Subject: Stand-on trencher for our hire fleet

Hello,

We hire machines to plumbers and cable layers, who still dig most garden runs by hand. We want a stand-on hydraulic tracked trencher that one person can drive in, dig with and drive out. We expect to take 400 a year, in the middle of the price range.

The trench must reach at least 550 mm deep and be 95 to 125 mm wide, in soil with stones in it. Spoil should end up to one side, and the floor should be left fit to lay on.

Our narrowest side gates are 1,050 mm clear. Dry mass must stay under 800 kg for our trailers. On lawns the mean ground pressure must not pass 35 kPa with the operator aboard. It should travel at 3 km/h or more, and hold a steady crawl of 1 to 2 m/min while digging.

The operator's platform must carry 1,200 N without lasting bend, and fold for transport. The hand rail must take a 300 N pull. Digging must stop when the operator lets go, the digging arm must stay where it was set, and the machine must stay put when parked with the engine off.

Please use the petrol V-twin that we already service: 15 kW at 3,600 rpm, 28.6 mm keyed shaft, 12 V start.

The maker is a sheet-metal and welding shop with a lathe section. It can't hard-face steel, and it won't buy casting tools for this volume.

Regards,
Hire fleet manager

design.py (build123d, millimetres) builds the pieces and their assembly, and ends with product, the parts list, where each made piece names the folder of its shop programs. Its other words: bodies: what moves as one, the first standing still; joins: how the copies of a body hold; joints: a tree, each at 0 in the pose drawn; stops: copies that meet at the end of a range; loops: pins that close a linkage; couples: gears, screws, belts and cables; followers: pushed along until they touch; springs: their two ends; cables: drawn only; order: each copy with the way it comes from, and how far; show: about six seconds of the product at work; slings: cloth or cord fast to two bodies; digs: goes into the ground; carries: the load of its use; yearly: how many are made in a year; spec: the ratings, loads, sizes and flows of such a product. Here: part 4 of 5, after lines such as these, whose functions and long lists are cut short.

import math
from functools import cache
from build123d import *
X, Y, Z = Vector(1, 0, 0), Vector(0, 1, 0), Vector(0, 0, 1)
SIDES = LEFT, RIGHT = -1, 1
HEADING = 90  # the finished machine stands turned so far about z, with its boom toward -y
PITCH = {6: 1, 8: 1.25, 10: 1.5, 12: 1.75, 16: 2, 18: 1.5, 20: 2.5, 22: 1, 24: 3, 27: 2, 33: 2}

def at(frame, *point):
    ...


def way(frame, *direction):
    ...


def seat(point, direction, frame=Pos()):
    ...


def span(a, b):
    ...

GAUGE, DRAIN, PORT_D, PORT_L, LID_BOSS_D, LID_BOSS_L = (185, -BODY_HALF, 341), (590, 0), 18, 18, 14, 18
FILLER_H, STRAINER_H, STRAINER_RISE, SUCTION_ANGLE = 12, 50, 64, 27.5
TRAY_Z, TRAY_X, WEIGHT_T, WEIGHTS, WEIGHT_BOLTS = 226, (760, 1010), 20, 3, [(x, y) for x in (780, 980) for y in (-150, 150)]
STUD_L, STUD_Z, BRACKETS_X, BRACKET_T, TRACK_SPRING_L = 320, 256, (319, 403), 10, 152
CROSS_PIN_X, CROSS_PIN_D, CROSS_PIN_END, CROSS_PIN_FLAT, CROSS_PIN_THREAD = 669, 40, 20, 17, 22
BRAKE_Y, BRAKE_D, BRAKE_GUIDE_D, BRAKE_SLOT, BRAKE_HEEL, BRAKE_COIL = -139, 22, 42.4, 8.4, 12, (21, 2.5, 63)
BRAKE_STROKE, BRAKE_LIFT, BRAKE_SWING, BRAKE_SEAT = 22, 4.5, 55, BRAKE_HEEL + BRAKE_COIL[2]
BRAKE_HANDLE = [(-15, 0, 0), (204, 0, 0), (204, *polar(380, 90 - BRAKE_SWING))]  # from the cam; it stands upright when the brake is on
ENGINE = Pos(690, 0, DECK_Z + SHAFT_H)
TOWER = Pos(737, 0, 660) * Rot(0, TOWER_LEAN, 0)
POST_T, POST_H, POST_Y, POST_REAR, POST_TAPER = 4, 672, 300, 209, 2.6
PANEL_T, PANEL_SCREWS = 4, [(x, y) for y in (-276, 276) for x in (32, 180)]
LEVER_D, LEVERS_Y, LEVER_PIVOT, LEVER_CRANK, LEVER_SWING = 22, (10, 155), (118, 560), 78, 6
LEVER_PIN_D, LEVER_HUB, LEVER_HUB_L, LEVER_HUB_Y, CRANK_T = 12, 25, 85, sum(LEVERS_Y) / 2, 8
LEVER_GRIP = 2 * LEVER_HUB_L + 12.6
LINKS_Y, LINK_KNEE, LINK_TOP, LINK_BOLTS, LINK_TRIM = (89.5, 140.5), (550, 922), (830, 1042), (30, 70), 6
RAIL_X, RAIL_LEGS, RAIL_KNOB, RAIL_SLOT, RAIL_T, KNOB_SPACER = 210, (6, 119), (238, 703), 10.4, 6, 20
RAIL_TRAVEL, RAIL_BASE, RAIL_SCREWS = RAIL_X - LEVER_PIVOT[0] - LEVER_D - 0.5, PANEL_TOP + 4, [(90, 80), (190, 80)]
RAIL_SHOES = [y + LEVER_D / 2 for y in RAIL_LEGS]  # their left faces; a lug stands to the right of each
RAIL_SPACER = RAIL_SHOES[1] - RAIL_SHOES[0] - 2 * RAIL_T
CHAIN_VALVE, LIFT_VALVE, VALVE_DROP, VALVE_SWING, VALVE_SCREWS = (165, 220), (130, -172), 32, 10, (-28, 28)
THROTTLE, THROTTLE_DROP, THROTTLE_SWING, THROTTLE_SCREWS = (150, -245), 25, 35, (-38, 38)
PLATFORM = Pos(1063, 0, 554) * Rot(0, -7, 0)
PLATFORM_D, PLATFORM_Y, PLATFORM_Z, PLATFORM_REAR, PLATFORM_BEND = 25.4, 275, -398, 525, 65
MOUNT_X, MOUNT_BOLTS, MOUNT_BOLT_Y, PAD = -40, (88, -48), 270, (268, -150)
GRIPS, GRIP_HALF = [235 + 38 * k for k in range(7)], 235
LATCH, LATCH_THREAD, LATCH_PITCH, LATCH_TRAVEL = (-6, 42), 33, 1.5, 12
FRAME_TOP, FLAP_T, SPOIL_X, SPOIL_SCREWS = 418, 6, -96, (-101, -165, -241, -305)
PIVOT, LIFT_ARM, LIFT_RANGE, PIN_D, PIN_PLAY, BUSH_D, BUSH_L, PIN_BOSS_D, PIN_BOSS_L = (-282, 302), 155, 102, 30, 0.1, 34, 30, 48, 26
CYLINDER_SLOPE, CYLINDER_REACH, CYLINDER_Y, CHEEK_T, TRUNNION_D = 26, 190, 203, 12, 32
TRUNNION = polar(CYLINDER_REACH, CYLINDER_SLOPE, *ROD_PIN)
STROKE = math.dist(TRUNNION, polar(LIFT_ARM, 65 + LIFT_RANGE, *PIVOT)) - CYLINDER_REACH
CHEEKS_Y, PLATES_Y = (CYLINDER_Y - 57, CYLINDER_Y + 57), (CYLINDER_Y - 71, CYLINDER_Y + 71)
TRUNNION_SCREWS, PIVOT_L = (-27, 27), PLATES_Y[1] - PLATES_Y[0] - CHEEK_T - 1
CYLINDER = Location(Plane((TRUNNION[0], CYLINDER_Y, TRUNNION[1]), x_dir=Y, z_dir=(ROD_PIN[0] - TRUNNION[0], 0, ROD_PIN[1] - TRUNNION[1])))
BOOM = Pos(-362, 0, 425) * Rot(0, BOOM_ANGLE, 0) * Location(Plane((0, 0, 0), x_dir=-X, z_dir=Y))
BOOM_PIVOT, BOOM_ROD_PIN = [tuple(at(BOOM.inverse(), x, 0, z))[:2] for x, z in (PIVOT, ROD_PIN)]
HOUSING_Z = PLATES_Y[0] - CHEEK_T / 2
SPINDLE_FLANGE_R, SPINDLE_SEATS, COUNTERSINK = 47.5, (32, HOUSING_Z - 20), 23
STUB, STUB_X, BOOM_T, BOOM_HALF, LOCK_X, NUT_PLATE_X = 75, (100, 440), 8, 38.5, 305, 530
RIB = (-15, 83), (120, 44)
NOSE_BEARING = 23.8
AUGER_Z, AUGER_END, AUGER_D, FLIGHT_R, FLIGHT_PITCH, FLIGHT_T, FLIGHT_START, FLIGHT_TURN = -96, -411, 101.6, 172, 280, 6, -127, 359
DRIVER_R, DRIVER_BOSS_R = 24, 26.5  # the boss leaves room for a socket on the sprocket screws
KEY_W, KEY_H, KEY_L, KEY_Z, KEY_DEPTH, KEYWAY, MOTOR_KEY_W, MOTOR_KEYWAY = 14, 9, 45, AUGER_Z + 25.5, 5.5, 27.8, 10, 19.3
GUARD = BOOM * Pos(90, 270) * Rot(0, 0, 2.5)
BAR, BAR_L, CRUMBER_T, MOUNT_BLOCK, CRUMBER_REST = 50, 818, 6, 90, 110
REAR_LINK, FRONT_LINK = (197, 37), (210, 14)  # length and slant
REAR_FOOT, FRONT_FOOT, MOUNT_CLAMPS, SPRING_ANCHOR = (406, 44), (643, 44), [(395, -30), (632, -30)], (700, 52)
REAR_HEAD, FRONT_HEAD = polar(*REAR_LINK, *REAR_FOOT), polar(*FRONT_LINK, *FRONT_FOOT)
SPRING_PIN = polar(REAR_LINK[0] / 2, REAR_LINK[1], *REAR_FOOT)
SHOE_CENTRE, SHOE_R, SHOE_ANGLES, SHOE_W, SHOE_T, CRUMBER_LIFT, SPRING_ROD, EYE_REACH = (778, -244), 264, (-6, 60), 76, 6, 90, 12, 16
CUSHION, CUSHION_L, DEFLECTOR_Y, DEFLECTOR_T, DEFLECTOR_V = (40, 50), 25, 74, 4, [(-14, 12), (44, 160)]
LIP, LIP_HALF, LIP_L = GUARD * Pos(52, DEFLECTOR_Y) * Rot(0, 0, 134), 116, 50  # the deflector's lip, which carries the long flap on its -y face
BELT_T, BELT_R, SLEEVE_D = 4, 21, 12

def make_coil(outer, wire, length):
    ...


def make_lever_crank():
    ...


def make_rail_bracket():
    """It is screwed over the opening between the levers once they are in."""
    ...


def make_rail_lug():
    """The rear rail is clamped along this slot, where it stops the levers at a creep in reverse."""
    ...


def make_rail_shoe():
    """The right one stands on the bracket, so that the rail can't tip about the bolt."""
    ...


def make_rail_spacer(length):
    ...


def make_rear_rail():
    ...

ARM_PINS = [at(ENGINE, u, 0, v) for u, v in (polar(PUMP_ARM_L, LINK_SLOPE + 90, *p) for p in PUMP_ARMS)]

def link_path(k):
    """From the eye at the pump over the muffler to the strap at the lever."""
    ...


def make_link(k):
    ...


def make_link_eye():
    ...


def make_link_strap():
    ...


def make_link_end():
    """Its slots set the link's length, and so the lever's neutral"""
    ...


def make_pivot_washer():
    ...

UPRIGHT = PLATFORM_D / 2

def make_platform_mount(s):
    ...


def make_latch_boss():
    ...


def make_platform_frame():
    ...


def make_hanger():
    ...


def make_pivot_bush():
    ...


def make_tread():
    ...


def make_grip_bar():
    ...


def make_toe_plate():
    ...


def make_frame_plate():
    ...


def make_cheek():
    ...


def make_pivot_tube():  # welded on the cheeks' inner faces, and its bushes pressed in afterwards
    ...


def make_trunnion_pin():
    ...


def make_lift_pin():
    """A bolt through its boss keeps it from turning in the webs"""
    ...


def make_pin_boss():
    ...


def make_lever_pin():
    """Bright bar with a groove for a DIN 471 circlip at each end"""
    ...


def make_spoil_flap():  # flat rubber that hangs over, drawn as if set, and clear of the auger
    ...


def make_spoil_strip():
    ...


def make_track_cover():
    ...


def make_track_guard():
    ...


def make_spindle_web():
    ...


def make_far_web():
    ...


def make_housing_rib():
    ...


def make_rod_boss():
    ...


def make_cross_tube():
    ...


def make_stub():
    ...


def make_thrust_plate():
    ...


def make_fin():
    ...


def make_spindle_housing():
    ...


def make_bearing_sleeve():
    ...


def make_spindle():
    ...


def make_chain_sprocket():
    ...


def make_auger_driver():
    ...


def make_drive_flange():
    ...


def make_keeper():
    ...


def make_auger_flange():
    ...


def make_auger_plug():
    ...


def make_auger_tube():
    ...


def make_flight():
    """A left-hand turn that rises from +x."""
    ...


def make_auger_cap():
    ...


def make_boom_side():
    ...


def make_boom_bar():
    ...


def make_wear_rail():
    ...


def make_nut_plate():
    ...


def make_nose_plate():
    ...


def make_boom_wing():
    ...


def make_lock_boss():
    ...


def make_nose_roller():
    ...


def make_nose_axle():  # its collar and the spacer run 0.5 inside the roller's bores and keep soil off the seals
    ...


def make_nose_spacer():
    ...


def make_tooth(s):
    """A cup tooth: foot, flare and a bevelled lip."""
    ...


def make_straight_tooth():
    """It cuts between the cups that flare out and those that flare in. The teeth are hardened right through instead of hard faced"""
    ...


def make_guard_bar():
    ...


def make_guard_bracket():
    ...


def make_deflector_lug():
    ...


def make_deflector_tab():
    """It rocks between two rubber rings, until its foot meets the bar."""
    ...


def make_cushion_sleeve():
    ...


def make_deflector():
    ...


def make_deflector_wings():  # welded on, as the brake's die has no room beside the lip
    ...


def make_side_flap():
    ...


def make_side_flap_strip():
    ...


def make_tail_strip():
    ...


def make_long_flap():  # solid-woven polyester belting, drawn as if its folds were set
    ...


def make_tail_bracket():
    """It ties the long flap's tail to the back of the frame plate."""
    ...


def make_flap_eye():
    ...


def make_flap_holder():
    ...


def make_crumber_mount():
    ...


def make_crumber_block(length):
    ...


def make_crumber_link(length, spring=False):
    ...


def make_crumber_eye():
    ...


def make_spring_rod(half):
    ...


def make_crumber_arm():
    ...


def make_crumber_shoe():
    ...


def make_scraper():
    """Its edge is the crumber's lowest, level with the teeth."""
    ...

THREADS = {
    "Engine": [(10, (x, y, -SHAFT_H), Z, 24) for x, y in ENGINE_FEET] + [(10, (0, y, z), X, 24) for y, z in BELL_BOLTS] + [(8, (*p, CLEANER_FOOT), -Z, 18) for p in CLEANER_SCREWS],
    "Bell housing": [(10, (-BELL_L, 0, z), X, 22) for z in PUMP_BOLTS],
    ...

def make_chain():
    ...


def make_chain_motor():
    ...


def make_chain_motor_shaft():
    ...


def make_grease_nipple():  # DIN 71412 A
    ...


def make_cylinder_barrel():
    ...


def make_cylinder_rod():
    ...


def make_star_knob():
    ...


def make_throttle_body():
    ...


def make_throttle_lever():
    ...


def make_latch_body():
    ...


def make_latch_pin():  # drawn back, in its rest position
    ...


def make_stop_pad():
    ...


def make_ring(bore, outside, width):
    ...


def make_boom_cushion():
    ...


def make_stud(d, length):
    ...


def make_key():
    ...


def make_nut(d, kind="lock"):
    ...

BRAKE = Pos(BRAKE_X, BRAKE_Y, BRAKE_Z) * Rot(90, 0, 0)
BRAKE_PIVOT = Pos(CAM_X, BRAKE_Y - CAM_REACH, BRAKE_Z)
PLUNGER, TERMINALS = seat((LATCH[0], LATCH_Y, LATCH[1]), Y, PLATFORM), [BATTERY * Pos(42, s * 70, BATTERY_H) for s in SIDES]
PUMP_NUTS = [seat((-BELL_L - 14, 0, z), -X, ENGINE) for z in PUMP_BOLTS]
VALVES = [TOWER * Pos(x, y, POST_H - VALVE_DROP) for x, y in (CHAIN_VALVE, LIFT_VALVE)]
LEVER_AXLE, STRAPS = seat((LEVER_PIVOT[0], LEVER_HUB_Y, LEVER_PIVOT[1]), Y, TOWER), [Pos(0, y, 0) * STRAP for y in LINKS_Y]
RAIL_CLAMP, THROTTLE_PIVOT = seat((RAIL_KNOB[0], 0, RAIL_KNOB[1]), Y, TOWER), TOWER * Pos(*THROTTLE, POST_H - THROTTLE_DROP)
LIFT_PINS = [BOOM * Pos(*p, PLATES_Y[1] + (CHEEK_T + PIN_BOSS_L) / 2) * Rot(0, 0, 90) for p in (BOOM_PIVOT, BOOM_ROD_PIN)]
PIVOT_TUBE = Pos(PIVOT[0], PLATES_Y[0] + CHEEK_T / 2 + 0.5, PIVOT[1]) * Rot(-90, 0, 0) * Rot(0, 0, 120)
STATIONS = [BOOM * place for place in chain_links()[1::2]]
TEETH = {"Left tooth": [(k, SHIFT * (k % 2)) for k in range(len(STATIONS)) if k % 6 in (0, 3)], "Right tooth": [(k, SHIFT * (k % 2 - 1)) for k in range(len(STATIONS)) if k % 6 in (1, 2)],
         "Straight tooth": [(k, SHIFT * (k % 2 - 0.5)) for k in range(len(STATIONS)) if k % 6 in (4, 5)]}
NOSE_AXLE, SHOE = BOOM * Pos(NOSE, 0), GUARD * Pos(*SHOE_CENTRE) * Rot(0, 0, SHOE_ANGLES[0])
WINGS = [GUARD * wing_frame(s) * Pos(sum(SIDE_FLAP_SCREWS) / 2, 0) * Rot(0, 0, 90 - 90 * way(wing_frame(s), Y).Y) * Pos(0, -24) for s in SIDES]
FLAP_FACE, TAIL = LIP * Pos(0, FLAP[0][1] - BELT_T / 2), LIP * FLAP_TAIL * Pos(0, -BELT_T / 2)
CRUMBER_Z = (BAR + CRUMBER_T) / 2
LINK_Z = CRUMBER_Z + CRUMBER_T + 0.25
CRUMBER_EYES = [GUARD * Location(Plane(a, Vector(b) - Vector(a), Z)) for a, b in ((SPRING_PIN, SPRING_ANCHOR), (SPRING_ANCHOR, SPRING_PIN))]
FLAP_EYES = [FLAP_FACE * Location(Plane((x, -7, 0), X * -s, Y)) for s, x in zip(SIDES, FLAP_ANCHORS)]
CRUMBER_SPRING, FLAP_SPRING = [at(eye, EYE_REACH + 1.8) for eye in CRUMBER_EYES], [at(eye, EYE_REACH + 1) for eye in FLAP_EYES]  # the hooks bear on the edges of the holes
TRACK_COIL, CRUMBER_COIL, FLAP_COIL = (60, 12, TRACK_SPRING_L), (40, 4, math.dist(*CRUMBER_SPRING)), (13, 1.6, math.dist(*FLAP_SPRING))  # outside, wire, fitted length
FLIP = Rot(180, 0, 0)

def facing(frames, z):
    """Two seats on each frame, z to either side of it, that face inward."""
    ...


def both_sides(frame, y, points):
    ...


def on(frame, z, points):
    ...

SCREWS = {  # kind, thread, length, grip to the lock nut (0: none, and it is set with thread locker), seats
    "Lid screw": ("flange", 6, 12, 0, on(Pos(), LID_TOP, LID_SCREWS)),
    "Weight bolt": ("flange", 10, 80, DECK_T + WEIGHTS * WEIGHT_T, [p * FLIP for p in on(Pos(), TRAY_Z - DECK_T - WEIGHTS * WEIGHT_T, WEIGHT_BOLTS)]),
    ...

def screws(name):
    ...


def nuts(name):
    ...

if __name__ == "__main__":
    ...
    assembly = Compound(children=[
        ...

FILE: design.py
        *[TOWER * Pos(LEVER_PIVOT[0], y - 9.25 - CRANK_T / 2, LEVER_PIVOT[1]) * make_lever_crank() for y in LINKS_Y],  # Lever crank
        LEVER_AXLE * make_lever_pin(),  # Lever pin-1

        *[p * make_ring(11.5, 17, 1) for p in facing([LEVER_AXLE], LEVER_GRIP / 2 + 1.15)],  # Lever circlip
        TOWER * make_rail_bracket(),  # Rail bracket-1
        *[TOWER * Pos(0, y + RAIL_T, 0) * make_rail_lug() for y in RAIL_SHOES],  # Rail lug
        *[TOWER * Pos(0, y, 0) * make_rail_shoe() for y in RAIL_SHOES],  # Rail shoe
        TOWER * make_rear_rail(),  # Rear rail-1
        RAIL_CLAMP * Pos(0, 0, RAIL_SHOES[0] + 2 * RAIL_T) * make_rail_spacer(RAIL_SPACER),  # Rail spacer-1
        *[RAIL_CLAMP * Pos(0, 0, y) * make_rail_spacer(KNOB_SPACER) for y in (RAIL_SHOES[0] - KNOB_SPACER, RAIL_SHOES[1] + 2 * RAIL_T)],  # Knob spacer
        RAIL_CLAMP * Pos(0, 0, RAIL_SHOES[1] + 2 * RAIL_T + KNOB_SPACER) * make_star_knob(),  # Star knob-1
        THROTTLE_PIVOT * make_throttle_body(),  # Throttle body-1
        THROTTLE_PIVOT * make_throttle_lever(),  # Throttle lever-1
        Pos(0, LINKS_Y[0], 0) * make_link(0),  # Left link-1
        Pos(0, LINKS_Y[1], 0) * make_link(1),  # Right link-1
        *[Location(Plane(pin + Y * y, link_path(k)[0] - pin, (link_path(k)[0] - pin).cross(Y))) * make_link_eye() for k, (pin, y) in enumerate(zip(ARM_PINS, LINKS_Y))],  # Link eye
        *[p * make_link_strap() for p in STRAPS],  # Link strap
        *[p * Pos(0, 0, 6) * make_link_end() for p in STRAPS],  # Link end
        *[p * Pos(0, 0, 6.5) * make_pivot_washer() for name in ("Link screw", "Crumber screw", "Crank screw") for p in SCREWS[name][-1]],  # Pivot washer

        PLATFORM * make_platform_mount(LEFT),  # Left platform mount-1
        PLATFORM * make_platform_mount(RIGHT),  # Right platform mount-1
        *[seat((MOUNT_X, s * PAD[0], PAD[1]), X, PLATFORM) * make_stop_pad() for s in SIDES],  # Stop pad
        *[seat((MOUNT_X - 6, s * PAD[0], PAD[1]), -X, PLATFORM) * make_nut(8) for s in SIDES],  # Pad nut
        PLUNGER * FLIP * make_latch_boss(),  # Latch boss-1
        PLUNGER * make_latch_body(),  # Latch body-1
        PLUNGER * make_latch_pin(),  # Latch pin-1
        PLATFORM * make_platform_frame(),  # Platform frame-1
        *[PLATFORM * Pos(0, s * PLATFORM_Y, 0) * make_hanger() for s in SIDES],  # Hanger
        *[p * FLIP * make_pivot_bush() for p in both_sides(PLATFORM, POST_Y - 6, [(0, 0)])],  # Pivot bush
        PLATFORM * Pos(0, 0, PLATFORM_Z) * make_tread(),  # Tread-1
        *[PLATFORM * Pos(x - 1.5, 0, PLATFORM_Z + 1.5) * make_grip_bar() for x in GRIPS],  # Grip bar
        PLATFORM * Pos(UPRIGHT, 0, 0) * make_toe_plate(),  # Toe plate-1

        make_frame_plate(),  # Frame plate-1
        *[Pos(0, y, 0) * make_cheek() for y in CHEEKS_Y],  # Cheek
        PIVOT_TUBE * make_pivot_tube(),  # Pivot tube-1
        seat((25, 0, PIVOT_L / 2), X, PIVOT_TUBE) * make_grease_nipple(),  # Grease nipple-1
        *[p * make_ring(PIN_D, BUSH_D + 0.04, BUSH_L) for p in facing(on(BOOM, CYLINDER_Y, [BOOM_PIVOT]), PIVOT_L / 2)],  # Lift bush
        *[Pos(TRUNNION[0], y + s * 12, TRUNNION[1]) * Rot(s * 90, 0, 0) * make_trunnion_pin() for s, y in zip(SIDES, CHEEKS_Y)],  # Trunnion pin
        CYLINDER * make_cylinder_barrel(),  # Cylinder barrel-1
        CYLINDER * make_cylinder_rod(),  # Cylinder rod-1
        *[p * make_lift_pin() for p in LIFT_PINS],  # Lift pin
        *[p * Pos(0, 0, -PIN_BOSS_L / 2) * make_pin_boss() for p in LIFT_PINS],  # Pin boss
        make_tail_bracket(),  # Tail bracket-1
        make_spoil_flap(),  # Spoil flap-1
        Pos(SPOIL_X, sum(SPOIL_SCREWS) / 4, FRAME_TOP + FLAP_T) * make_spoil_strip(),  # Spoil flap strip-1
        make_track_cover(),  # Track cover-1
        make_track_guard(),  # Track guard-1

        BOOM * Pos(0, 0, PLATES_Y[0]) * make_spindle_web(),  # Spindle web-1
        BOOM * Pos(0, 0, PLATES_Y[1]) * make_far_web(),  # Far web-1
        *[BOOM * Location(Plane(a, b - a, Z)) * make_housing_rib() for s in SIDES for a, b in [[Vector(x, s * y) for x, y in RIB]]],  # Housing rib
        *[p * make_rod_boss() for p in facing(on(BOOM, CYLINDER_Y, [BOOM_ROD_PIN]), CYLINDER_Y - HOUSING_Z - CHEEK_T)],  # Rod boss
        BOOM * Pos(STUB_X[0] + STUB / 2, 0, STUB / 2) * make_cross_tube(),  # Cross tube-1
        BOOM * Pos(STUB_X[0], 0) * make_stub(),  # Boom stub-1
        *[BOOM * Pos(x, 0) * make_thrust_plate() for x in (STUB_X[1] + 5, NUT_PLATE_X - 25)],  # Thrust plate
        BOOM * Pos(STUB_X[1] + 10, 0) * make_boom_cushion(),  # Boom cushion-1
        BOOM * Pos(0, 0, HOUSING_Z - BOOM_T / 2) * make_fin(),  # Fin-1
        BOOM * make_spindle_housing(),  # Spindle housing-1
        BOOM * Pos(0, 0, SPINDLE_SEATS[0]) * make_ring(55, 66, 18),  # Spindle bearing inner-1
        BOOM * Pos(0, 0, SPINDLE_SEATS[0]) * make_ring(66.2, 90, 18),  # Spindle bearing outer-1
        BOOM * Pos(0, 0, SPINDLE_SEATS[1]) * make_ring(50, 62, 20),  # Tail bearing inner-1
        BOOM * Pos(0, 0, SPINDLE_SEATS[1]) * make_ring(62.2, 90, 20),  # Tail bearing outer-1
        BOOM * Pos(0, 0, SPINDLE_SEATS[0] + 18) * make_bearing_sleeve(),  # Bearing sleeve-1
        BOOM * make_spindle(),  # Spindle-1
        BOOM * Pos(0, 0, HOUSING_Z) * make_ring(47, 58, 2),  # Spindle circlip-1
        BOOM * Pos(0, 0, HOUSING_Z + CHEEK_T) * make_chain_motor(),  # Chain motor-1
        BOOM * Pos(0, 0, HOUSING_Z + CHEEK_T) * make_chain_motor_shaft(),  # Chain motor shaft-1
        BOOM * make_chain_sprocket(),  # Chain sprocket-1
        BOOM * make_auger_driver(),  # Auger driver-1
        BOOM * Pos(DRIVER_R - KEY_DEPTH, 0, KEY_Z) * make_key(),  # Auger key-1
        BOOM * Pos(0, 0, AUGER_Z) * make_drive_flange(),  # Drive flange-1
        BOOM * Pos(0, 0, AUGER_Z - 6) * make_keeper(),  # Keeper-1
        BOOM * Pos(0, 0, AUGER_Z - 12) * make_auger_flange(),  # Auger flange-1
        BOOM * Pos(0, 0, AUGER_END) * make_auger_tube(),  # Auger tube-1
        BOOM * Pos(0, 0, AUGER_END + 2) * make_auger_plug(),  # Auger plug-1
        BOOM * Pos(0, 0, FLIGHT_START - FLIGHT_PITCH * FLIGHT_TURN / 360) * Rot(0, 0, 28 + FLIGHT_TURN) * make_flight(),  # Flight-1
        BOOM * Pos(0, 0, AUGER_END) * FLIP * make_auger_cap(),  # Auger cap-1

        *[BOOM * Pos(0, 0, s * (BOOM_HALF + BOOM_T / 2)) * make_boom_side() for s in SIDES],  # Boom side
        *[BOOM * Pos(0, s * (BOOM_HALF + 5)) * make_boom_bar() for s in SIDES],  # Boom bar
        *[BOOM * turn * make_wear_rail() for turn in (FLIP, Pos())],  # Wear rail
        BOOM * Pos(NUT_PLATE_X + 2, 0) * make_nut_plate(),  # Nut plate-1
        seat((NUT_PLATE_X + 12, 0, 0), X, BOOM) * make_nut(20, "thin"),  # Tension nut-1
        *[NOSE_AXLE * Pos(0, 0, s * (BOOM_HALF - BOOM_T / 2)) * make_nose_plate() for s in SIDES],  # Nose plate
        *[NOSE_AXLE * Pos(0, 0, s * (BOOM_HALF + 1.5 * BOOM_T)) * make_boom_wing() for s in SIDES],  # Boom wing
        BOOM * Pos(LOCK_X, 0, -BOOM_HALF) * FLIP * make_lock_boss(),  # Lock boss-1
        NOSE_AXLE * make_nose_roller(),  # Nose roller-1
        NOSE_AXLE * Pos(0, 0, -NOSE_BEARING / 2) * make_ring(30, 40, NOSE_BEARING),  # Nose bearing inner-1
        NOSE_AXLE * Pos(0, 0, -NOSE_BEARING / 2) * make_ring(40.2, 62, NOSE_BEARING),  # Nose bearing outer-1
        NOSE_AXLE * Pos(0, 0, NOSE_BEARING / 2 + 0.1) * make_ring(54, 65, 2),  # Nose circlip-1
        NOSE_AXLE * Pos(0, 0, BOOM_T - BOOM_HALF) * make_nose_axle(),  # Nose axle-1
        NOSE_AXLE * Pos(0, 0, BOOM_HALF - BOOM_T) * FLIP * make_nose_spacer(),  # Nose spacer-1
        BOOM * make_chain(),  # Digging chain-1
        *[STATIONS[k] * Pos(0, 0, z) * make_tooth(LEFT) for k, z in TEETH["Left tooth"]],  # Left tooth
        *[STATIONS[k] * Pos(0, 0, z) * make_tooth(RIGHT) for k, z in TEETH["Right tooth"]],  # Right tooth
        *[STATIONS[k] * Pos(0, 0, z) * make_straight_tooth() for k, z in TEETH["Straight tooth"]],  # Straight tooth

        GUARD * make_guard_bar(),  # Guard bar-1
        BOOM * make_guard_bracket(),  # Guard bracket-1
        *[GUARD * Pos(0, 0, s * (BAR / 2 + 3)) * make_deflector_lug() for s in SIDES],  # Deflector lug
        *[p * make_ring(12, 40, CUSHION_L) for p in facing(on(GUARD, 0, [CUSHION]), CUSHION_L + 3)],  # Deflector cushion
        GUARD * Pos(*CUSHION, -BAR / 2) * make_cushion_sleeve(),  # Cushion sleeve-1
        GUARD * make_deflector(),  # Deflector-1
        GUARD * make_deflector_wings(),  # Deflector wings-1
        GUARD * make_deflector_tab(),  # Deflector tab-1
        *[p * make_side_flap() for p in WINGS],  # Side flap
        *[p * Pos(0, 0, FLAP_T) * Rot(0, 0, 90) * make_side_flap_strip() for p in WINGS],  # Side flap strip
        LIP * make_long_flap(),  # Long flap-1
        FLAP_FACE * Pos(0, -2) * make_flap_holder(),  # Flap holder-1
        TAIL * Rot(90, 0, 0) * make_tail_strip(),  # Tail strip-1

        FLAP_EYES[0] * Pos(EYE_REACH + 1, 0) * Rot(0, 90, 0) * make_coil(*FLAP_COIL),  # Flap spring-1
        *[FLAP_EYES[k] * Pos(0, 0, z) * make_ring(8.4, 24, 2) for k, z in ((0, 1), (1, 5), (1, 3), (1, 1), (1, 7 + BELT_T))],  # Flap washer
        *[p * Pos(0, 0, -4 - BELT_T) * make_ring(6.4, SLEEVE_D, BELT_T) for p in SCREWS["Holder screw"][-1]],  # Holder sleeve
        *[p * Pos(0, 0, -4 - BELT_T) * make_ring(6.4, SLEEVE_D, BELT_T) for p in SCREWS["Tail bolt"][-1]],  # Tail sleeve
        FLAP_EYES[1] * Pos(0, 0, 7) * make_ring(8.4, SLEEVE_D, BELT_T),  # Post sleeve-1
        *[p * make_flap_eye() for p in FLAP_EYES],  # Flap eye

        *[GUARD * Pos(0, 0, s * CRUMBER_Z) * make_crumber_mount() for s in SIDES],  # Crumber mount
        GUARD * Pos(480, BAR / 2 + 5) * make_crumber_block(MOUNT_BLOCK),  # Mount block-1
        GUARD * Pos(*SPRING_ANCHOR) * make_spring_rod(BAR / 2 + CRUMBER_T),  # Anchor rod-1
        GUARD * Pos(*SPRING_PIN) * make_spring_rod(LINK_Z + CRUMBER_T / 2),  # Link rod-1
        *[GUARD * Pos(*REAR_FOOT, s * LINK_Z) * Rot(0, 0, REAR_LINK[1]) * make_crumber_link(REAR_LINK[0], True) for s in SIDES],  # Rear link
        *[GUARD * Pos(*FRONT_FOOT, s * LINK_Z) * Rot(0, 0, FRONT_LINK[1]) * make_crumber_link(FRONT_LINK[0]) for s in SIDES],  # Front link
        *[GUARD * Pos(0, 0, s * CRUMBER_Z) * make_crumber_arm() for s in SIDES],  # Crumber arm
        GUARD * Pos(BAR_L - 12, BAR / 2) * Rot(0, 0, 90) * make_crumber_block(CRUMBER_REST),  # Crumber rest-1
        SHOE * make_crumber_shoe(),  # Crumber shoe-1
        SHOE * make_scraper(),  # Scraper-1
        CRUMBER_EYES[0] * Pos(EYE_REACH + 1.8, 0) * Rot(0, 90, 0) * make_coil(*CRUMBER_COIL),  # Crumber spring-1
        *[p * make_crumber_eye() for p in CRUMBER_EYES],  # Crumber eye

        *screws("Lid screw"),  # Lid screw
        *screws("Weight bolt"),  # Weight bolt
        *nuts("Weight bolt"),  # Weight nut
        *screws("Clamp screw"),  # Clamp screw
        *screws("Clip bolt"),  # Clip bolt
        *nuts("Clip bolt"),  # Clip nut
        *screws("Idler axle"),  # Idler axle
        *nuts("Idler axle"),  # Idler axle nut
        *screws("Roller axle"),  # Roller axle
        *nuts("Roller axle"),  # Roller axle nut
        *screws("Wheel motor bolt"),  # Wheel motor bolt
        *screws("Lug bolt"),  # Lug bolt
        *nuts("Lug bolt"),  # Lug nut
        *screws("Idler guard screw"),  # Idler guard screw
        *screws("Skirt screw"),  # Skirt screw
        *screws("Rail bolt"),  # Rail bolt
        *nuts("Rail bolt"),  # Rail nut
        *screws("Deck bolt"),  # Deck bolt
        *nuts("Deck bolt"),  # Deck nut
        *screws("Engine bolt"),  # Engine bolt
        *screws("Bell bolt"),  # Bell bolt
        *[p * Pos(0, 0, 10) * make_stud(10, 40) for p in PUMP_NUTS],  # Pump stud
        *[p * make_nut(10, "plain") for p in PUMP_NUTS],  # Pump nut
        *screws("Support bolt"),  # Support bolt
        *screws("Cleaner screw"),  # Cleaner screw
        *screws("Cover mount screw"),  # Cover mount screw
        *screws("Pump cover screw"),  # Pump cover screw
        *nuts("Pump cover screw"),  # Pump cover nut
        *screws("Foot screw"),  # Foot screw
        *nuts("Foot screw"),  # Foot nut
        *screws("Panel screw"),  # Panel screw
        *nuts("Panel screw"),  # Panel nut
        *screws("Valve screw"),  # Valve screw
        *screws("Throttle screw"),  # Throttle screw
        *screws("Rail bracket screw"),  # Rail bracket screw
        *nuts("Rail bracket screw"),  # Rail bracket nut
        *screws("Creep bolt"),  # Creep bolt
        *screws("Chain lever screw"),  # Chain lever screw
        *screws("Handle screw"),  # Handle screw
        *screws("Trim bolt"),  # Trim bolt
        *nuts("Trim bolt"),  # Trim nut
        *screws("Crank screw"),  # Crank screw
        *screws("Link screw"),  # Link screw
        *screws("Front cover screw"),  # Front cover screw
        *nuts("Front cover screw"),  # Front cover nut
        *screws("Intake bolt"),  # Intake bolt
        *nuts("Intake bolt"),  # Intake nut
        *screws("Hood screw"),  # Hood screw
        *screws("Rear cover screw"),  # Rear cover screw
        *nuts("Rear cover screw"),  # Rear cover nut
        *screws("Cooler screw"),  # Cooler screw
        *screws("Canister screw"),  # Canister screw
        *nuts("Canister screw"),  # Canister nut
        *screws("Filter screw"),  # Filter screw
        *screws("Holding screw"),  # Holding screw
        *screws("Tank screw"),  # Tank screw
        *screws("Bracket screw"),  # Bracket screw
        *nuts("Bracket screw"),  # Bracket nut
        *screws("Electrics screw"),  # Electrics screw
        *screws("Mount bolt"),  # Mount bolt
        *nuts("Mount bolt"),  # Mount nut
        *screws("Platform bolt"),  # Platform bolt
        *nuts("Platform bolt"),  # Platform nut
        *screws("Frame bolt"),  # Frame bolt
        *screws("Track cover screw"),  # Track cover screw
        *screws("Spoil flap screw"),  # Spoil flap screw
        *screws("Trunnion screw"),  # Trunnion screw
        *screws("Pin bolt"),  # Pin bolt
        *nuts("Pin bolt"),  # Pin nut
        *screws("Housing screw"),  # Housing screw
        *screws("Motor screw"),  # Motor screw
        *screws("Sprocket screw"),  # Sprocket screw
        *screws("Keeper screw"),  # Keeper screw
        *screws("Auger bolt"),  # Auger bolt
        *nuts("Auger bolt"),  # Auger nut
        *screws("Cap screw"),  # Cap screw
        *screws("Nose bolt"),  # Nose bolt
        *screws("Tension screw"),  # Tension screw
        *screws("Lock screw"),  # Lock screw
        *screws("Tooth bolt"),  # Tooth bolt
        *nuts("Tooth bolt"),  # Tooth nut
        *screws("Guard bolt"),  # Guard bolt
        *nuts("Guard bolt"),  # Guard nut
        *screws("Cushion bolt"),  # Cushion bolt
        *nuts("Cushion bolt"),  # Cushion nut
        *screws("Side flap screw"),  # Side flap screw
        *nuts("Side flap screw"),  # Side flap nut
        *screws("Holder screw"),  # Holder screw
        *nuts("Holder screw"),  # Holder nut
        *screws("Tail bolt"),  # Tail bolt
        *nuts("Tail bolt"),  # Tail nut
        *screws("Holder post"),  # Holder post
        *nuts("Holder post"),  # Holder post nut
        *screws("Spring post"),  # Spring post
        *nuts("Spring post"),  # Spring post nut
        *screws("Crumber bolt"),  # Crumber bolt
        *nuts("Crumber bolt"),  # Crumber nut
        *screws("Scraper bolt"),  # Scraper bolt
        *nuts("Scraper bolt"),  # Scraper nut
        *screws("Crumber screw"),  # Crumber screw
        *[p * Pos(0, 0, -CRUMBER_T) * FLIP * make_nut(8, "plain") for p in SCREWS["Crumber screw"][-1]],  # Pivot nut
    ])
    for copy in assembly.children:
        copy.move(Rot(0, 0, HEADING))


# ---- The product

RED, GREY, ZINC, BLACK = "#b5261e paint", "#4a4d52 paint", "zinc steel", "black rubber"
S235, S355, C45, ALLOY, WEAR = "mild steel S235", "structural steel S355", "steel C45", "alloy steel 42CrMo4", "wear steel 450 HB"
MADE = {  # copies of each piece, by material and finish
    (S235, RED): {"Left gusset": 1, "Right gusset": 1, "Leg": 2, "Leg cap": 2, "Left post": 1, "Right post": 1, "Cross bar": 1, "Front cover": 1, "Intake tab": 1, "Rear cover": 1, "Pump cover": 1,
                  "Left body half": 1, "Right body half": 1, "Body floor": 1, "End wall": 2, "Front boss": 4, "Lid boss": 6, "Port boss": 4, "Tower rail": 2, "Side plate": 2, "Engine deck": 1, "Battery tray": 1,
                  "Pump support": 1, "Outrigger": 4, "Inner web": 2, "Left outer web": 1, "Right outer web": 1, "Bracket gusset": 2, "Guard mount": 2, "Brake stay": 1, "Brake post": 3, "Idler guard": 2,
                  "Cheek": 2, "Pivot tube": 1, "Tail bracket": 1, "Track cover": 1, "Track guard": 1, "Guard bar": 1, "Deflector lug": 2, "Deflector": 1, "Deflector wings": 1, "Deflector tab": 1,
                  "Crumber mount": 2, "Mount block": 1, "Anchor rod": 1, "Crumber arm": 2, "Crumber rest": 1, "Crumber shoe": 1},
    (S355, RED): {"Frame plate": 1, "Guard bracket": 1, "Spring bracket": 4, "Brake guide": 1, "Scraper": 1},
    (S235, GREY): {"Tank lid": 1, "Filler boss": 1, "Strainer boss": 1, "Weight": WEIGHTS, "Battery clamp": 2, "Cover mount": 2, "Intake tube": 1, "Intake ear": 1, "Rail foot": 1, "Hand rail": 1,
                   "Lever lug": 2, "Lever hub": 2, "Lever crank": 2, "Rail bracket": 1, "Rail lug": 2, "Rail shoe": 2, "Rear rail": 1, "Regulator plate": 1, "Fuse mount": 1,
                   "Left drive lever": 1, "Right drive lever": 1, "Left link": 1, "Right link": 1, "Link eye": 2, "Link strap": 2,
                   "Left platform mount": 1, "Right platform mount": 1, "Latch boss": 1, "Tread": 1, "Grip bar": 7, "Toe plate": 1, "Auger flange": 1, "Auger tube": 1, "Auger plug": 1, "Auger cap": 1,
                   "Rear link": 2, "Link rod": 1, "Crumber eye": 2, "Front link": 2},
    (S355, GREY): {"Idler arm": 2, "Cross pin": 2, "Left fork": 2, "Right fork": 2, "Brake handle": 1, "Panel": 1, "Chain lever": 1, "Chain handle": 1, "Platform frame": 1, "Hanger": 2,
                   "Spindle web": 1, "Far web": 1, "Housing rib": 2, "Rod boss": 2, "Pin boss": 2, "Cross tube": 1, "Boom stub": 1, "Thrust plate": 2, "Fin": 1, "Spindle housing": 1,
                   "Boom side": 2, "Boom bar": 2, "Nut plate": 1, "Nose plate": 2, "Boom wing": 2, "Lock boss": 1, "Flight": 1},
    (WEAR, GREY): {"Wear rail": 2},
    (S235, ZINC): {"Idler spacer": 8, "Roller spacer": 16, "Arm guide": 8, "Nose spacer": 1, "Spring guide": 2, "Lever pin": 1, "Link end": 2, "Cooler spacer": 4, "Pivot bush": 2, "Rail spacer": 1, "Knob spacer": 2,
                   "Pivot washer": 12, "Bearing sleeve": 1, "Keeper": 1, "Cushion sleeve": 1, "Spoil flap strip": 1, "Side flap strip": 2, "Flap holder": 1, "Flap eye": 2, "Tail strip": 1},
    (C45, GREY): {"Idler": 4, "Roller": 8, "Drive hub": 2, "Nose roller": 1, "Auger driver": 1, "Drive flange": 1},
    (C45, ZINC): {"Brake cam": 1},
    (ALLOY, GREY): {"Track sprocket": 2, "Chain sprocket": 1, **{name: len(places) for name, places in TEETH.items()}},
    (ALLOY, ZINC): {"Lift pin": 2, "Trunnion pin": 2, "Brake pin": 1, "Spindle": 1, "Nose axle": 1, "Lift lever": 1},
    ("spring steel", "blackened steel"): {"Track spring": 2, "Crumber spring": 1, "Flap spring": 1, "Brake spring": 1},
    ("rubber NBR", BLACK): {"Lid gasket": 1},
    ("rubber NR", BLACK): {"Idler skirt": 2, "Spoil flap": 1, "Side flap": 2},
    ("fabric", "black fabric"): {"Long flap": 1},
}
ENGINE_UNIT = "V-twin petrol engine 15 kW at 3600 rpm, 12 V electric start, governor for a single throttle and choke cable, fuel pump and muffler"
THROTTLE_UNIT = "engine throttle control with friction lever, choke position past full speed, and Bowden cable"
PUMP_UNIT = "hydraulic pump stack: 11 cc gear pump and tandem 12 cc piston pump with charge pump, relief valves and spring-centred swashplates (full flow at 15 degrees), SAE A flange"
WHEEL_UNIT, CHAIN_UNIT = "hydraulic wheel motor 475 cc, 31.75 mm taper shaft 1:8 with key", "hydraulic orbital motor 195 cc, SAE A four-bolt flange, keyed shaft 32 mm, case drain"
CYLINDER_UNIT = "hydraulic linear actuator: double-acting trunnion cylinder 63.5/25.4 x 241, 240 bar, with bushed and greased eyes"
TRACK_UNIT = "rubber track 180 x 72 x 36 on a chain of steel cords and cores"
VALVE_UNIT = "hydraulic 4/3 open-centre spool valve 45 L/min for series use (outlet rated 240 bar), spring-centred, with 180 bar inlet relief valve to its own tank port, adjustable bypass flow regulator and lever rocker"
LATCH_UNIT, WHEEL_CLIP = "spring-loaded indexing plunger M20 x 1.5, 12 mm pin, with rest position", "bore circlip DIN 472 52 x 2, groove 55 x 2.15"
BOUGHT = {  # copies, what is ordered, finish, grams
    "Engine": (1, ENGINE_UNIT, "aluminium", 41000), "Crankshaft": (1, ENGINE_UNIT, "steel", 500), "Muffler": (1, ENGINE_UNIT, "steel", 3500), "Air cleaner": (1, "heavy-duty engine air cleaner with bracket and hoses", "#303236 plastic", 1800),
    "Pumps": (1, PUMP_UNIT, "aluminium", 19000), "Pump shaft": (1, PUMP_UNIT, "steel", 150), "Pump arm": (2, PUMP_UNIT, ZINC, 200),
    "Wheel motor": (2, WHEEL_UNIT, GREY, 15000), "Wheel motor shaft": (2, WHEEL_UNIT, "steel", 900), "Chain motor": (1, CHAIN_UNIT, GREY, 9000), "Chain motor shaft": (1, CHAIN_UNIT, "steel", 600),
    "Cylinder barrel": (1, CYLINDER_UNIT, GREY, 5500), "Cylinder rod": (1, CYLINDER_UNIT, "chrome", 2500), "Valve": (2, VALVE_UNIT, GREY, 3000), "Valve rocker": (2, VALVE_UNIT, ZINC, 150),
    "Coupling": (1, "keyed jaw coupling 28.6 / 15.9 mm with elastomer spider and set screws", "steel", 1500), "Bell housing": (1, "engine pump mount, SAE A", "aluminium", 2200),
    "Track": (2, TRACK_UNIT, "#2b2b2d rubber", 15000), "Track chain": (2, TRACK_UNIT, "blackened steel", 9000), "Digging chain": (1, "trencher roller chain, 42 mm pitch, 52 links, 26 tooth stations with spacers", "steel", 13000),
    "Cooler": (1, "oil cooler with guarded fan 12 V 80 W and temperature switch", "aluminium", 4500), "Filter": (1, "spin-on return filter with head and bypass, 60 L/min", "#d8d8d8 paint", 1200),
    "Holding valve": (1, "dual counterbalance valve, 240 bar", "aluminium", 900), "Fuel tank": (1, "HDPE fuel tank 9 L with cap, shut-off and threaded inserts", "#303236 plastic", 1500),
    "Battery": (1, "starter battery U1, 12 V 32 Ah", "black plastic", 8000), "Regulator": (1, "regulator rectifier 12 V 17 A", "aluminium", 300), "Fuse box": (1, "sealed fuse box with 25 A fuse, 12 V", "black plastic", 90),
    "Key switch": (1, "ignition key switch 12 V 25 A, M22 x 1", ZINC, 80), "Switch nut": (1, "panel nut M22 x 1", ZINC, 8), "Manual canister": (1, "manual canister 62 x 310", "#303236 plastic", 250),
    "Rain hood": (1, "air intake rain hood for 51 mm tube", "#303236 plastic", 300), "Strainer": (1, "suction strainer M33 x 2 with O-ring, 250 dip tube and hose elbow", ZINC, 600),
    "Filler plug": (1, "screw plug M27 x 2 with O-ring and breather", ZINC, 70), "Hose tail": (1, "tank hose tail M18 x 1.5 with O-ring and dip tube", ZINC, 150),
    "Return elbow": (1, "adjustable tank elbow M18 x 1.5 with O-ring, hose tail and dip tube", ZINC, 200), "Sight gauge": (1, "oil sight gauge M18 x 1.5 with O-ring", "brass", 70),
    "Drain plug": (1, "screw plug DIN908 M18x1.5 with sealing ring, steel, hexagon socket 8", ZINC, 30), "Cable clip": (2, "cushioned steel loop clamp for a 10 mm cable, 15 wide, M6", ZINC, 11),
    "Plus terminal": (1, "battery terminal clamp with insulating boot and 30 A fused branch", "red plastic", 110), "Minus terminal": (1, "battery terminal clamp", "brass", 80),
    "Latch body": (1, LATCH_UNIT, ZINC, 66), "Latch pin": (1, LATCH_UNIT, "blackened steel", 66), "Brake dowel": (1, "slotted spring pin ISO 8752 8 x 60, heavy duty", "blackened steel", 14),
    "Cam pin": (1, "slotted spring pin ISO 8752 5 x 32, heavy duty", "blackened steel", 3), "Grease nipple": (1, "cone-head lubricating nipple M6", ZINC, 3),
    "Ball knob": (1, "ball knob 32 mm, M10, black", "black plastic", 22), "Brake knob": (1, "ball knob DIN 319 C40, M10, black", "black plastic", 40), "Star knob": (1, "star knob 50 with M10 insert", "black plastic", 45),
    "Throttle body": (1, THROTTLE_UNIT, ZINC, 180), "Throttle lever": (1, THROTTLE_UNIT, "black plastic", 45),
    "Stop pad": (2, "polyurethane buffer 40 x 40, 90 Shore A, with M8 stud", BLACK, 80), "Deflector cushion": (2, "rubber mount ring 40 x 12 x 25", BLACK, 30), "Boom cushion": (1, "polyurethane buffer 76.2 x 50", "#d9a520 plastic", 280),
    "Nose bearing inner": (1, "double-row ball bearing 3206-2RS", "steel", 90), "Nose bearing outer": (1, "double-row ball bearing 3206-2RS", "steel", 200),
    "Spindle bearing inner": (1, "ball bearing 6011-2RS C3", "steel", 130), "Spindle bearing outer": (1, "ball bearing 6011-2RS C3", "steel", 260),
    "Tail bearing inner": (1, "ball bearing 6210-2RS C3", "steel", 150), "Tail bearing outer": (1, "ball bearing 6210-2RS C3", "steel", 310),
    "Idler bearing inner": (4, "double-row ball bearing 3205-2RS", "steel", 60), "Idler bearing outer": (4, "double-row ball bearing 3205-2RS", "steel", 120),
    "Roller bearing inner": (8, "sealed ball bearing 6205-2RS", "steel", 45), "Roller bearing outer": (8, "sealed ball bearing 6205-2RS", "steel", 85),
    "Lever circlip": (2, "shaft circlip DIN 471 12 x 1", "blackened steel", 1), "Spindle circlip": (1, "shaft circlip DIN 471 50 x 2", "blackened steel", 10),
    "Idler circlip": (4, WHEEL_CLIP, "blackened steel", 9), "Roller circlip": (8, WHEEL_CLIP, "blackened steel", 9), "Nose circlip": (1, "bore circlip DIN 472 62 x 2, groove 65 x 2.15", "blackened steel", 11),
    "Lift bush": (2, "self-lubricating bronze bush 30 x 34 x 30", "brass", 50), "Auger key": (1, "parallel key DIN6885 A 14 x 9 x 45, steel C45", "steel", 42), "Flap washer": (5, "large washer M8, ISO 7093", ZINC, 6),
    "Holder sleeve": (4, "steel spacer 12 x 6.4 x 4", ZINC, 3), "Tail sleeve": (4, "steel spacer 12 x 6.4 x 4", ZINC, 3), "Post sleeve": (1, "steel spacer 12 x 8.4 x 4", ZINC, 2),
}
STANDARD = {"Tension stud": (2, f"ROD M16x{STUD_L}"), "Jam nut": (4, "ISO4035 M16"), "Stop nut": (2, "ISO7040 M16"), "Hub nut": (2, "ISO7040 M24"), "Tension nut": (1, "ISO4035 M20"),
            "Pad nut": (2, "ISO7040 M8"), "Pivot nut": (8, "ISO4032 M8"), "Lever nut": (1, "ISO4035 M10"), "Knob stud": (1, "ROD M10x30"), "Pump stud": (2, "ROD M10x40"), "Pump nut": (2, "ISO4032 M10"), "Hub washer": (2, "ISO7089 M24")}
STUDDED = {"Key switch": (22, -PANEL_T, 8), "Strainer": (33, 0, -35), "Filler plug": (27, 0, -FILLER_H), "Hose tail": (PORT_D, 0, -23), "Return elbow": (PORT_D, 0, -23), "Sight gauge": (PORT_D, 0, -23), "Drain plug": (PORT_D, 0, -12),
           "Stop pad": (8, 0, -23), "Wheel motor shaft": (24, 105, 142), "Grease nipple": (6, 0, -5.5)}
MATERIALS = {"Fuel tank": "HDPE", "Manual canister": "HDPE", "Ball knob": "bakelite", "Brake knob": "bakelite", "Star knob": "PA6", "Boom cushion": "TPU", "Stop pad": "TPU", "Lift bush": "phosphor bronze", "Plus terminal": "brass"}


def thread(male, d, start, end, pitch=0):
    return {"male": male, "d": d, "pitch": pitch or PITCH[d], "from": start, "to": end}


def nut_of(name):
    return name.removesuffix(" bolt").removesuffix(" screw") + " nut"


PIECES, COUNT = {}, {}
for (material, finish), kinds in MADE.items():
    for name, COUNT[name] in kinds.items():
        PIECES[name] = {"folder": name.lower().replace(" ", "_"), "material": material, "finish": finish}
for name, (COUNT[name], unit, finish, grams) in BOUGHT.items():
    material = "rubber" if "rubber" in finish else "PP" if "plastic" in finish else finish if finish in ("aluminium", "brass") else "steel"
    PIECES[name] = {"bought": unit, "finish": finish, "grams": grams, "material": MATERIALS.get(name, material),
                    "threads": [thread(False, d, p, Vector(p) + direction * depth) for d, p, direction, depth in THREADS.get(name, [])]}
for name, (d, start, end) in STUDDED.items():
    PIECES[name]["threads"] = [thread(True, d, Z * start, Z * end)]
for name, (COUNT[name], unit) in STANDARD.items():
    PIECES[name] = {"bought": unit}
for name, (kind, d, length, grip, seats) in SCREWS.items():
    unit = {"flange": f"hex flange bolt M{d} x {length}, class 8.8, zinc plated, DIN 6921", "shoulder": f"shoulder screw 10 x 10, M{d}, ISO 7379, 12.9"}.get(kind)
    COUNT[name] = len(seats)
    PIECES[name] = {"bought": unit, "material": "steel", "finish": ZINC, "threads": [thread(True, d, Z * 0, Z * -length)]} if unit else {"bought": f"{kind} {'M' * (d in PITCH)}{d}x{length}"}
    if grip:
        COUNT[nut_of(name)], PIECES[nut_of(name)] = len(seats), {"bought": f"ISO7040 M{d}"}
PIECES["Tooth bolt"]["bought"] += " 10.9"
PIECES["Nut plate"]["threads"] = [thread(False, 20, X * -10, X * 10)]
PIECES["Brake handle"]["threads"] = [thread(False, 10, *[at(span(*BRAKE_HANDLE[:0:-1]), 0, 0, z) for z in (0, 17)])]
PIECES["Cross pin"]["threads"] = [thread(False, 16, X * -CROSS_PIN_FLAT, X * (CROSS_PIN_THREAD - CROSS_PIN_FLAT))]
PIECES["Lift lever"]["threads"] = [thread(True, 10, Z * 0, Z * 20), thread(True, 10, Z * 114, Z * 128)]
PIECES["Latch body"]["threads"] = [thread(True, 20, Z * 0, Z * -LATCH_THREAD, LATCH_PITCH)]
PIECES["Latch boss"]["threads"] = [thread(False, 20, Z * 0, Z * 30, LATCH_PITCH)]


def every(*names):
    """All copies of these pieces; a name with a number is that copy."""
    return [copy for name in names for copy in ([f"{name}-{k + 1}" for k in range(COUNT[name])] if name in COUNT else [name])]


def share(k, parts, *names):
    """The k-th of so many equal shares of each piece's copies: a side's, or a wheel's."""
    return [copy for name in names for copy in every(name)[k * COUNT[name] // parts:(k + 1) * COUNT[name] // parts]]


def weld(a, *others):
    return [[p, q, "weld"] for p in every(a) for q in every(*others)]


def paired(how, a, b):
    """Joins each copy of a to its share of the copies of b."""
    return [[p, q, how] for k, p in enumerate(every(a)) for q in share(k, COUNT[a], b)]


def put(direction, travel, *names):
    return [{"put": [copy], "from": direction, "travel": travel} for copy in every(*names)]


def unit(direction, travel, *names):
    return [{"put": every(*names), "from": direction, "travel": travel}]


def via(names, *path):
    return [{"put": every(*names), "path": path}]


def group(name, steps, *path):
    return [{"group": name, "steps": [{"put": steps[0]["put"]}, *steps[1:]]}, {"put": ["@" + name], "path": path}]


def start(*names):
    return [{"put": every(*names)}]


def fasten(*names, only=None, then=(), behind=None):
    """Screws go in along their axes, those of one direction in one step, and then their nuts. then: the rest of the way out; behind: the nuts' own."""
    steps = []
    for name in names:
        _, d, length, grip, seats = SCREWS[name]
        ways = {}
        for k in only or range(len(seats)):
            ways.setdefault(tuple(round(v, 5) + 0 for v in way(seats[k], Z)), []).append(k + 1)
        for direction, numbers in ways.items():
            steps += via([f"{name}-{k}" for k in numbers], Vector(direction) * (length + 2), *then)
            steps += via([f"{nut_of(name)}-{k}" for k in numbers], Vector(direction) * (grip - length - 2), *behind or then) if grip else []
    return steps


def wheel(kind, k, out):
    """A wheel with its bearings and spacers, built on the bench."""
    inner, outer, clip, spacers = [share(k, COUNT[kind], f"{kind.removesuffix(' roller')} {name}") for name in ("bearing inner", "bearing outer", "circlip", "spacer")]
    return start(f"{kind}-{k + 1}") + [step for pair in zip(inner, outer) for step in unit(out, 60, *pair)] + put(out, 50, *clip, spacers[0]) + put(-out, 50, *spacers[1:])


def hinge(name, base, frame, axis=Z, **more):
    return {"name": name, "type": "hinge", "on": base, "moves": name, "at": frame.position, "axis": way(frame, axis), **more}


HANDS = ("Left", "Right")
BX, BY, GX, GY, TX, TZ, PX, PZ = [way(frame, axis) for frame, axes in ((BOOM, (X, Y)), (GUARD, (X, Y)), (TOWER, (X, Z)), (PLATFORM, (X, Z))) for axis in axes]

bodies = {
    "frame": [],
    "boom": every("Spindle web", "Far web", "Housing rib", "Rod boss", "Cross tube", "Boom stub", "Thrust plate", "Boom cushion", "Fin", "Spindle housing", "Spindle bearing outer", "Tail bearing outer", "Bearing sleeve", "Housing screw",
                  "Chain motor", "Motor screw", "Lift pin", "Pin boss", "Pin bolt", "Pin nut", "Boom side", "Boom bar", "Wear rail", "Nut plate", "Tension screw", "Tension nut", "Nose plate", "Boom wing", "Lock boss", "Lock screw", "Nose bearing inner",
                  "Nose spacer", "Nose axle", "Nose bolt", "Digging chain", *TEETH, "Tooth bolt", "Tooth nut", "Guard bar", "Guard bracket", "Guard bolt", "Guard nut",
                  "Deflector lug", "Deflector cushion", "Cushion sleeve", "Deflector", "Deflector wings", "Deflector tab", "Cushion bolt", "Cushion nut", "Side flap", "Side flap strip", "Side flap screw", "Side flap nut", "Long flap", "Flap holder",
                  "Holder screw", "Holder nut", "Holder sleeve", "Post sleeve", "Holder post", "Holder post nut", "Spring post", "Flap washer", "Flap eye", "Spring post nut", "Flap spring", "Crumber mount", "Mount block", "Crumber bolt", "Crumber nut",
                  "Anchor rod", "Crumber eye-2", "Crumber spring", *share(0, 2, "Crumber screw", "Pivot nut"), *every("Pivot washer")[2:6]),
    "spindle": every("Spindle", "Spindle bearing inner", "Tail bearing inner", "Spindle circlip", "Chain motor shaft", "Chain sprocket", "Auger driver", "Sprocket screw", "Auger key", "Drive flange", "Keeper", "Keeper screw",
                     "Auger flange", "Auger tube", "Auger plug", "Flight", "Auger cap", "Cap screw", "Auger bolt", "Auger nut"),
    "nose": every("Nose roller", "Nose bearing outer", "Nose circlip"), "barrel": every("Cylinder barrel"), "ram": every("Cylinder rod"),
    "rear links": every("Rear link", "Link rod", "Crumber eye-1"), "near front link": ["Front link-1"], "far front link": ["Front link-2"],
    "crumber": every("Crumber arm", "Crumber rest", "Crumber shoe", "Scraper", "Scraper bolt", "Scraper nut", *share(1, 2, "Crumber screw", "Pivot nut"), *every("Pivot washer")[6:10]),
    "platform": every("Platform frame", "Hanger", "Tread", "Grip bar", "Toe plate"), "crank": every("Crankshaft", "Coupling", "Pump shaft"),
    "chain lever": every("Valve rocker-1", "Chain lever", "Chain lever screw", "Chain handle", "Handle screw"), "lift lever": every("Valve rocker-2", "Lift lever", "Lever nut", "Ball knob"),
    "brake lever": every("Brake cam", "Cam pin", "Brake handle", "Knob stud", "Brake knob"), "brake pin": every("Brake pin", "Brake dowel"), "latch": every("Latch pin"),
    "creep stop": every("Rear rail", "Rail shoe", "Rail spacer", "Knob spacer", "Creep bolt", "Star knob"), "throttle": every("Throttle lever"),
}
joints = [
    hinge("boom", "frame", BOOM * Pos(*BOOM_PIVOT, CYLINDER_Y), -Z, range=[0, LIFT_RANGE]),
    hinge("barrel", "frame", CYLINDER, X, range=[-15, 15]),
    # oil shut in by the holding valve keeps the rod where it is in the barrel
    {"name": "ram", "type": "slide", "on": "barrel", "moves": "ram", "at": CYLINDER.position, "axis": way(CYLINDER, Z), "range": [0, STROKE], "holds_by": ["Cylinder rod-1", "Cylinder barrel-1"]},
    hinge("spindle", "boom", BOOM * Pos(0, 0, 80), -Z), hinge("nose", "boom", NOSE_AXLE, -Z), hinge("crank", "frame", ENGINE, X),
    hinge("rear links", "boom", GUARD * Pos(*REAR_FOOT), range=[0, CRUMBER_LIFT], holds_by="load"), hinge("crumber", "rear links", GUARD * Pos(*REAR_HEAD), range=[-85, 0]),
    *[hinge(name, "boom", GUARD * Pos(*FRONT_FOOT, s * LINK_Z), range=[0, 96]) for s, name in zip(SIDES, ("near front link", "far front link"))],
    hinge("platform", "frame", PLATFORM, -Y, range=[0, 90], holds_by=["Latch pin-1", "Hanger-2"]),
    {"name": "latch", "type": "slide", "on": "frame", "moves": "latch", "at": PLUNGER.position, "axis": -Y, "range": [0, LATCH_TRAVEL], "after": {"platform": 90}, "holds_by": ["Latch pin-1", "Latch body-1"]},
    *[hinge(name, "frame", valve, -Y, range=[-VALVE_SWING, VALVE_SWING], holds_by="hand") for name, valve in zip(("chain lever", "lift lever"), VALVES)],
    hinge("throttle", "frame", THROTTLE_PIVOT, -Y, range=[-THROTTLE_SWING, THROTTLE_SWING], holds_by=["Throttle lever-1", "Throttle body-1"]),
    hinge("brake lever", "frame", BRAKE_PIVOT, X, range=[0, BRAKE_SWING], holds_by=["Brake dowel-1", "Brake cam-1"]),
    {"name": "brake pin", "type": "slide", "on": "frame", "moves": "brake pin", "at": at(BRAKE, 0, 0, 60), "axis": -Y, "range": [-BRAKE_LIFT, BRAKE_STROKE]},
    {"name": "creep stop", "type": "slide", "on": "frame", "moves": "creep stop", "at": at(TOWER, RAIL_KNOB[0], LEVER_HUB_Y, RAIL_KNOB[1]), "axis": -TX, "range": [0, RAIL_TRAVEL], "holds_by": ["Rail shoe-1", "Rail lug-1"]},
]
followers, slings = [{"joint": "brake pin", "between": ["Brake dowel-1", "Brake cam-1"], "toward": 1}], [["Long flap-1", "boom", "frame"]]
loops = [{"between": ["boom", "ram"], "at": at(BOOM, *BOOM_ROD_PIN, CYLINDER_Y), "axis": Y},
         *[{"between": ["crumber", name], "at": at(GUARD, *FRONT_HEAD, s * LINK_Z), "axis": Y} for s, name in zip(SIDES, ("near front link", "far front link"))]]
stops = [{"joint": joint, "at": value, "between": pair} for joint, value, *pair in [
    *[("ram", end, "Cylinder rod-1", "Cylinder barrel-1") for end in (0, STROKE)], ("platform", 0, "Platform frame-1", "Stop pad-1"), ("platform", 90, "Hanger-1", "Left platform mount-1"),
    ("rear links", 0, "Crumber rest-1", "Guard bar-1"), *[("brake lever", a, "Brake cam-1", "Battery tray-1") for a in (0, BRAKE_SWING)],
    *[("brake pin", end, "Brake dowel-1", "Brake guide-1") for end in (-BRAKE_LIFT, BRAKE_STROKE)], *[("creep stop", end, "Creep bolt-1", "Rail lug-1") for end in (0, RAIL_TRAVEL)],
    *[("throttle", s * THROTTLE_SWING, "Throttle lever-1", "Throttle body-1") for s in SIDES],
    *[(name, s * VALVE_SWING, f"Valve rocker-{k}", f"Valve-{k}") for k, name in ((1, "chain lever"), (2, "lift lever")) for s in SIDES]]]
couples = [{"follows": "nose", "drive": "spindle", "between": ["Nose roller-1", "Chain sprocket-1"], "belt": "Digging chain-1"}]
springs = [{"copy": "Crumber spring-1", "from": ["rear links", CRUMBER_SPRING[0]], "to": ["boom", CRUMBER_SPRING[1]]},
           {"copy": "Brake spring-1", "from": ["frame", at(BRAKE, 0, 0, -BRAKE_SEAT)], "to": ["brake pin", at(BRAKE, 0, 0, -BRAKE_HEEL)]},
           {"copy": "Flap spring-1", "from": ["boom", FLAP_SPRING[0]], "to": ["boom", FLAP_SPRING[1]]}]  # it stretches as spoil bends the long flap
joins = [
    *weld("Left body half", "Right body half", "End wall", "Tower rail-1", "Side plate-1"), *weld("Right body half", "End wall", "Tower rail-2", "Side plate-2", "Pump support"),
    *weld("Body floor", "Left body half", "Right body half", "End wall"), *weld("End wall-1", "Front boss"), *weld("Side plate", "Engine deck", "Battery tray"), *weld("Brake guide", "Side plate-1", "Brake stay"), *weld("Battery tray", "Brake post", "Brake stay"),
    *paired("weld", "Side plate", "Outrigger"), *paired("weld", "Inner web", "Outrigger"), *paired("weld", "Bracket gusset", "Spring bracket"), *[join for part in ("Idler arm", "Cross pin") for fork in ("Left fork", "Right fork") for join in paired("weld", part, fork)],
    *weld("Left body half", *every("Lid boss")[:4], "Port boss-3"), *weld("Right body half", *every("Lid boss")[4:]), *weld("Body floor", "Port boss-4"), *weld("Right platform mount", "Latch boss"),
    *weld("Tank lid", "Filler boss", "Strainer boss", "Port boss-1", "Port boss-2"), *paired("weld", "Leg", "Leg cap"), *weld("Cross bar", "Left post", "Right post"), *weld("Front cover", "Intake tab"), *weld("Intake tube", "Intake ear"),
    *weld("Panel", "Rail foot", "Hand rail", "Lever lug"), *weld("Rail foot", "Hand rail"), *weld("Rail bracket", "Rail lug"), *weld("Rear rail", "Rail shoe"), *paired("weld", "Lever hub", "Lever crank"),
    *weld("Platform frame", "Hanger", "Tread", "Toe plate"), *weld("Tread", "Grip bar"),
    *weld("Cheek", "Frame plate", "Pivot tube"), *weld("Frame plate", "Tail bracket"), *weld("Cross tube", "Spindle web", "Far web", "Boom stub"), *weld("Spindle web", "Rod boss-2", "Fin", "Housing rib"), *weld("Far web", "Rod boss-1", "Housing rib", "Pin boss"), *weld("Boom stub", "Thrust plate-1"),
    *weld("Auger tube", "Auger flange", "Auger plug", "Flight"), *weld("Boom side", "Boom bar", "Nut plate"), *weld("Boom side-1", "Lock boss"),
    *paired("weld", "Boom bar", "Wear rail"), *paired("weld", "Boom side", "Nose plate"), *paired("weld", "Boom side", "Boom wing"),
    *weld("Guard bar", "Guard bracket", "Deflector lug"), *weld("Deflector", "Deflector wings", "Deflector tab"), *weld("Crumber mount", "Mount block", "Anchor rod"), *weld("Rear link", "Link rod"), *weld("Crumber eye-1", "Link rod"), *weld("Crumber eye-2", "Anchor rod"), *weld("Crumber arm", "Crumber rest", "Crumber shoe"),
    *paired("press", "Idler", "Idler bearing outer"), *paired("press", "Roller", "Roller bearing outer"), *paired("press", "Nose roller", "Nose bearing outer"),
    *paired("press", "Spindle", "Spindle bearing inner"), *paired("press", "Spindle", "Tail bearing inner"), *paired("press", "Brake pin", "Brake dowel"), *paired("press", "Brake cam", "Cam pin"), *paired("press", "Brake handle", "Cam pin"),
    *paired("clamp", "Battery", "Plus terminal"), *paired("clamp", "Battery", "Minus terminal"), *paired("snap", "Idler", "Idler circlip"), *paired("snap", "Roller", "Roller circlip"), *paired("snap", "Nose roller", "Nose circlip"),
    *paired("press", "Pivot tube", "Lift bush"), *paired("snap", "Lever pin", "Lever circlip"), *paired("snap", "Spindle", "Spindle circlip"),
]
chassis, tower, running_gear, guards, drives, levers, links = [], [], [], [], [], [], []
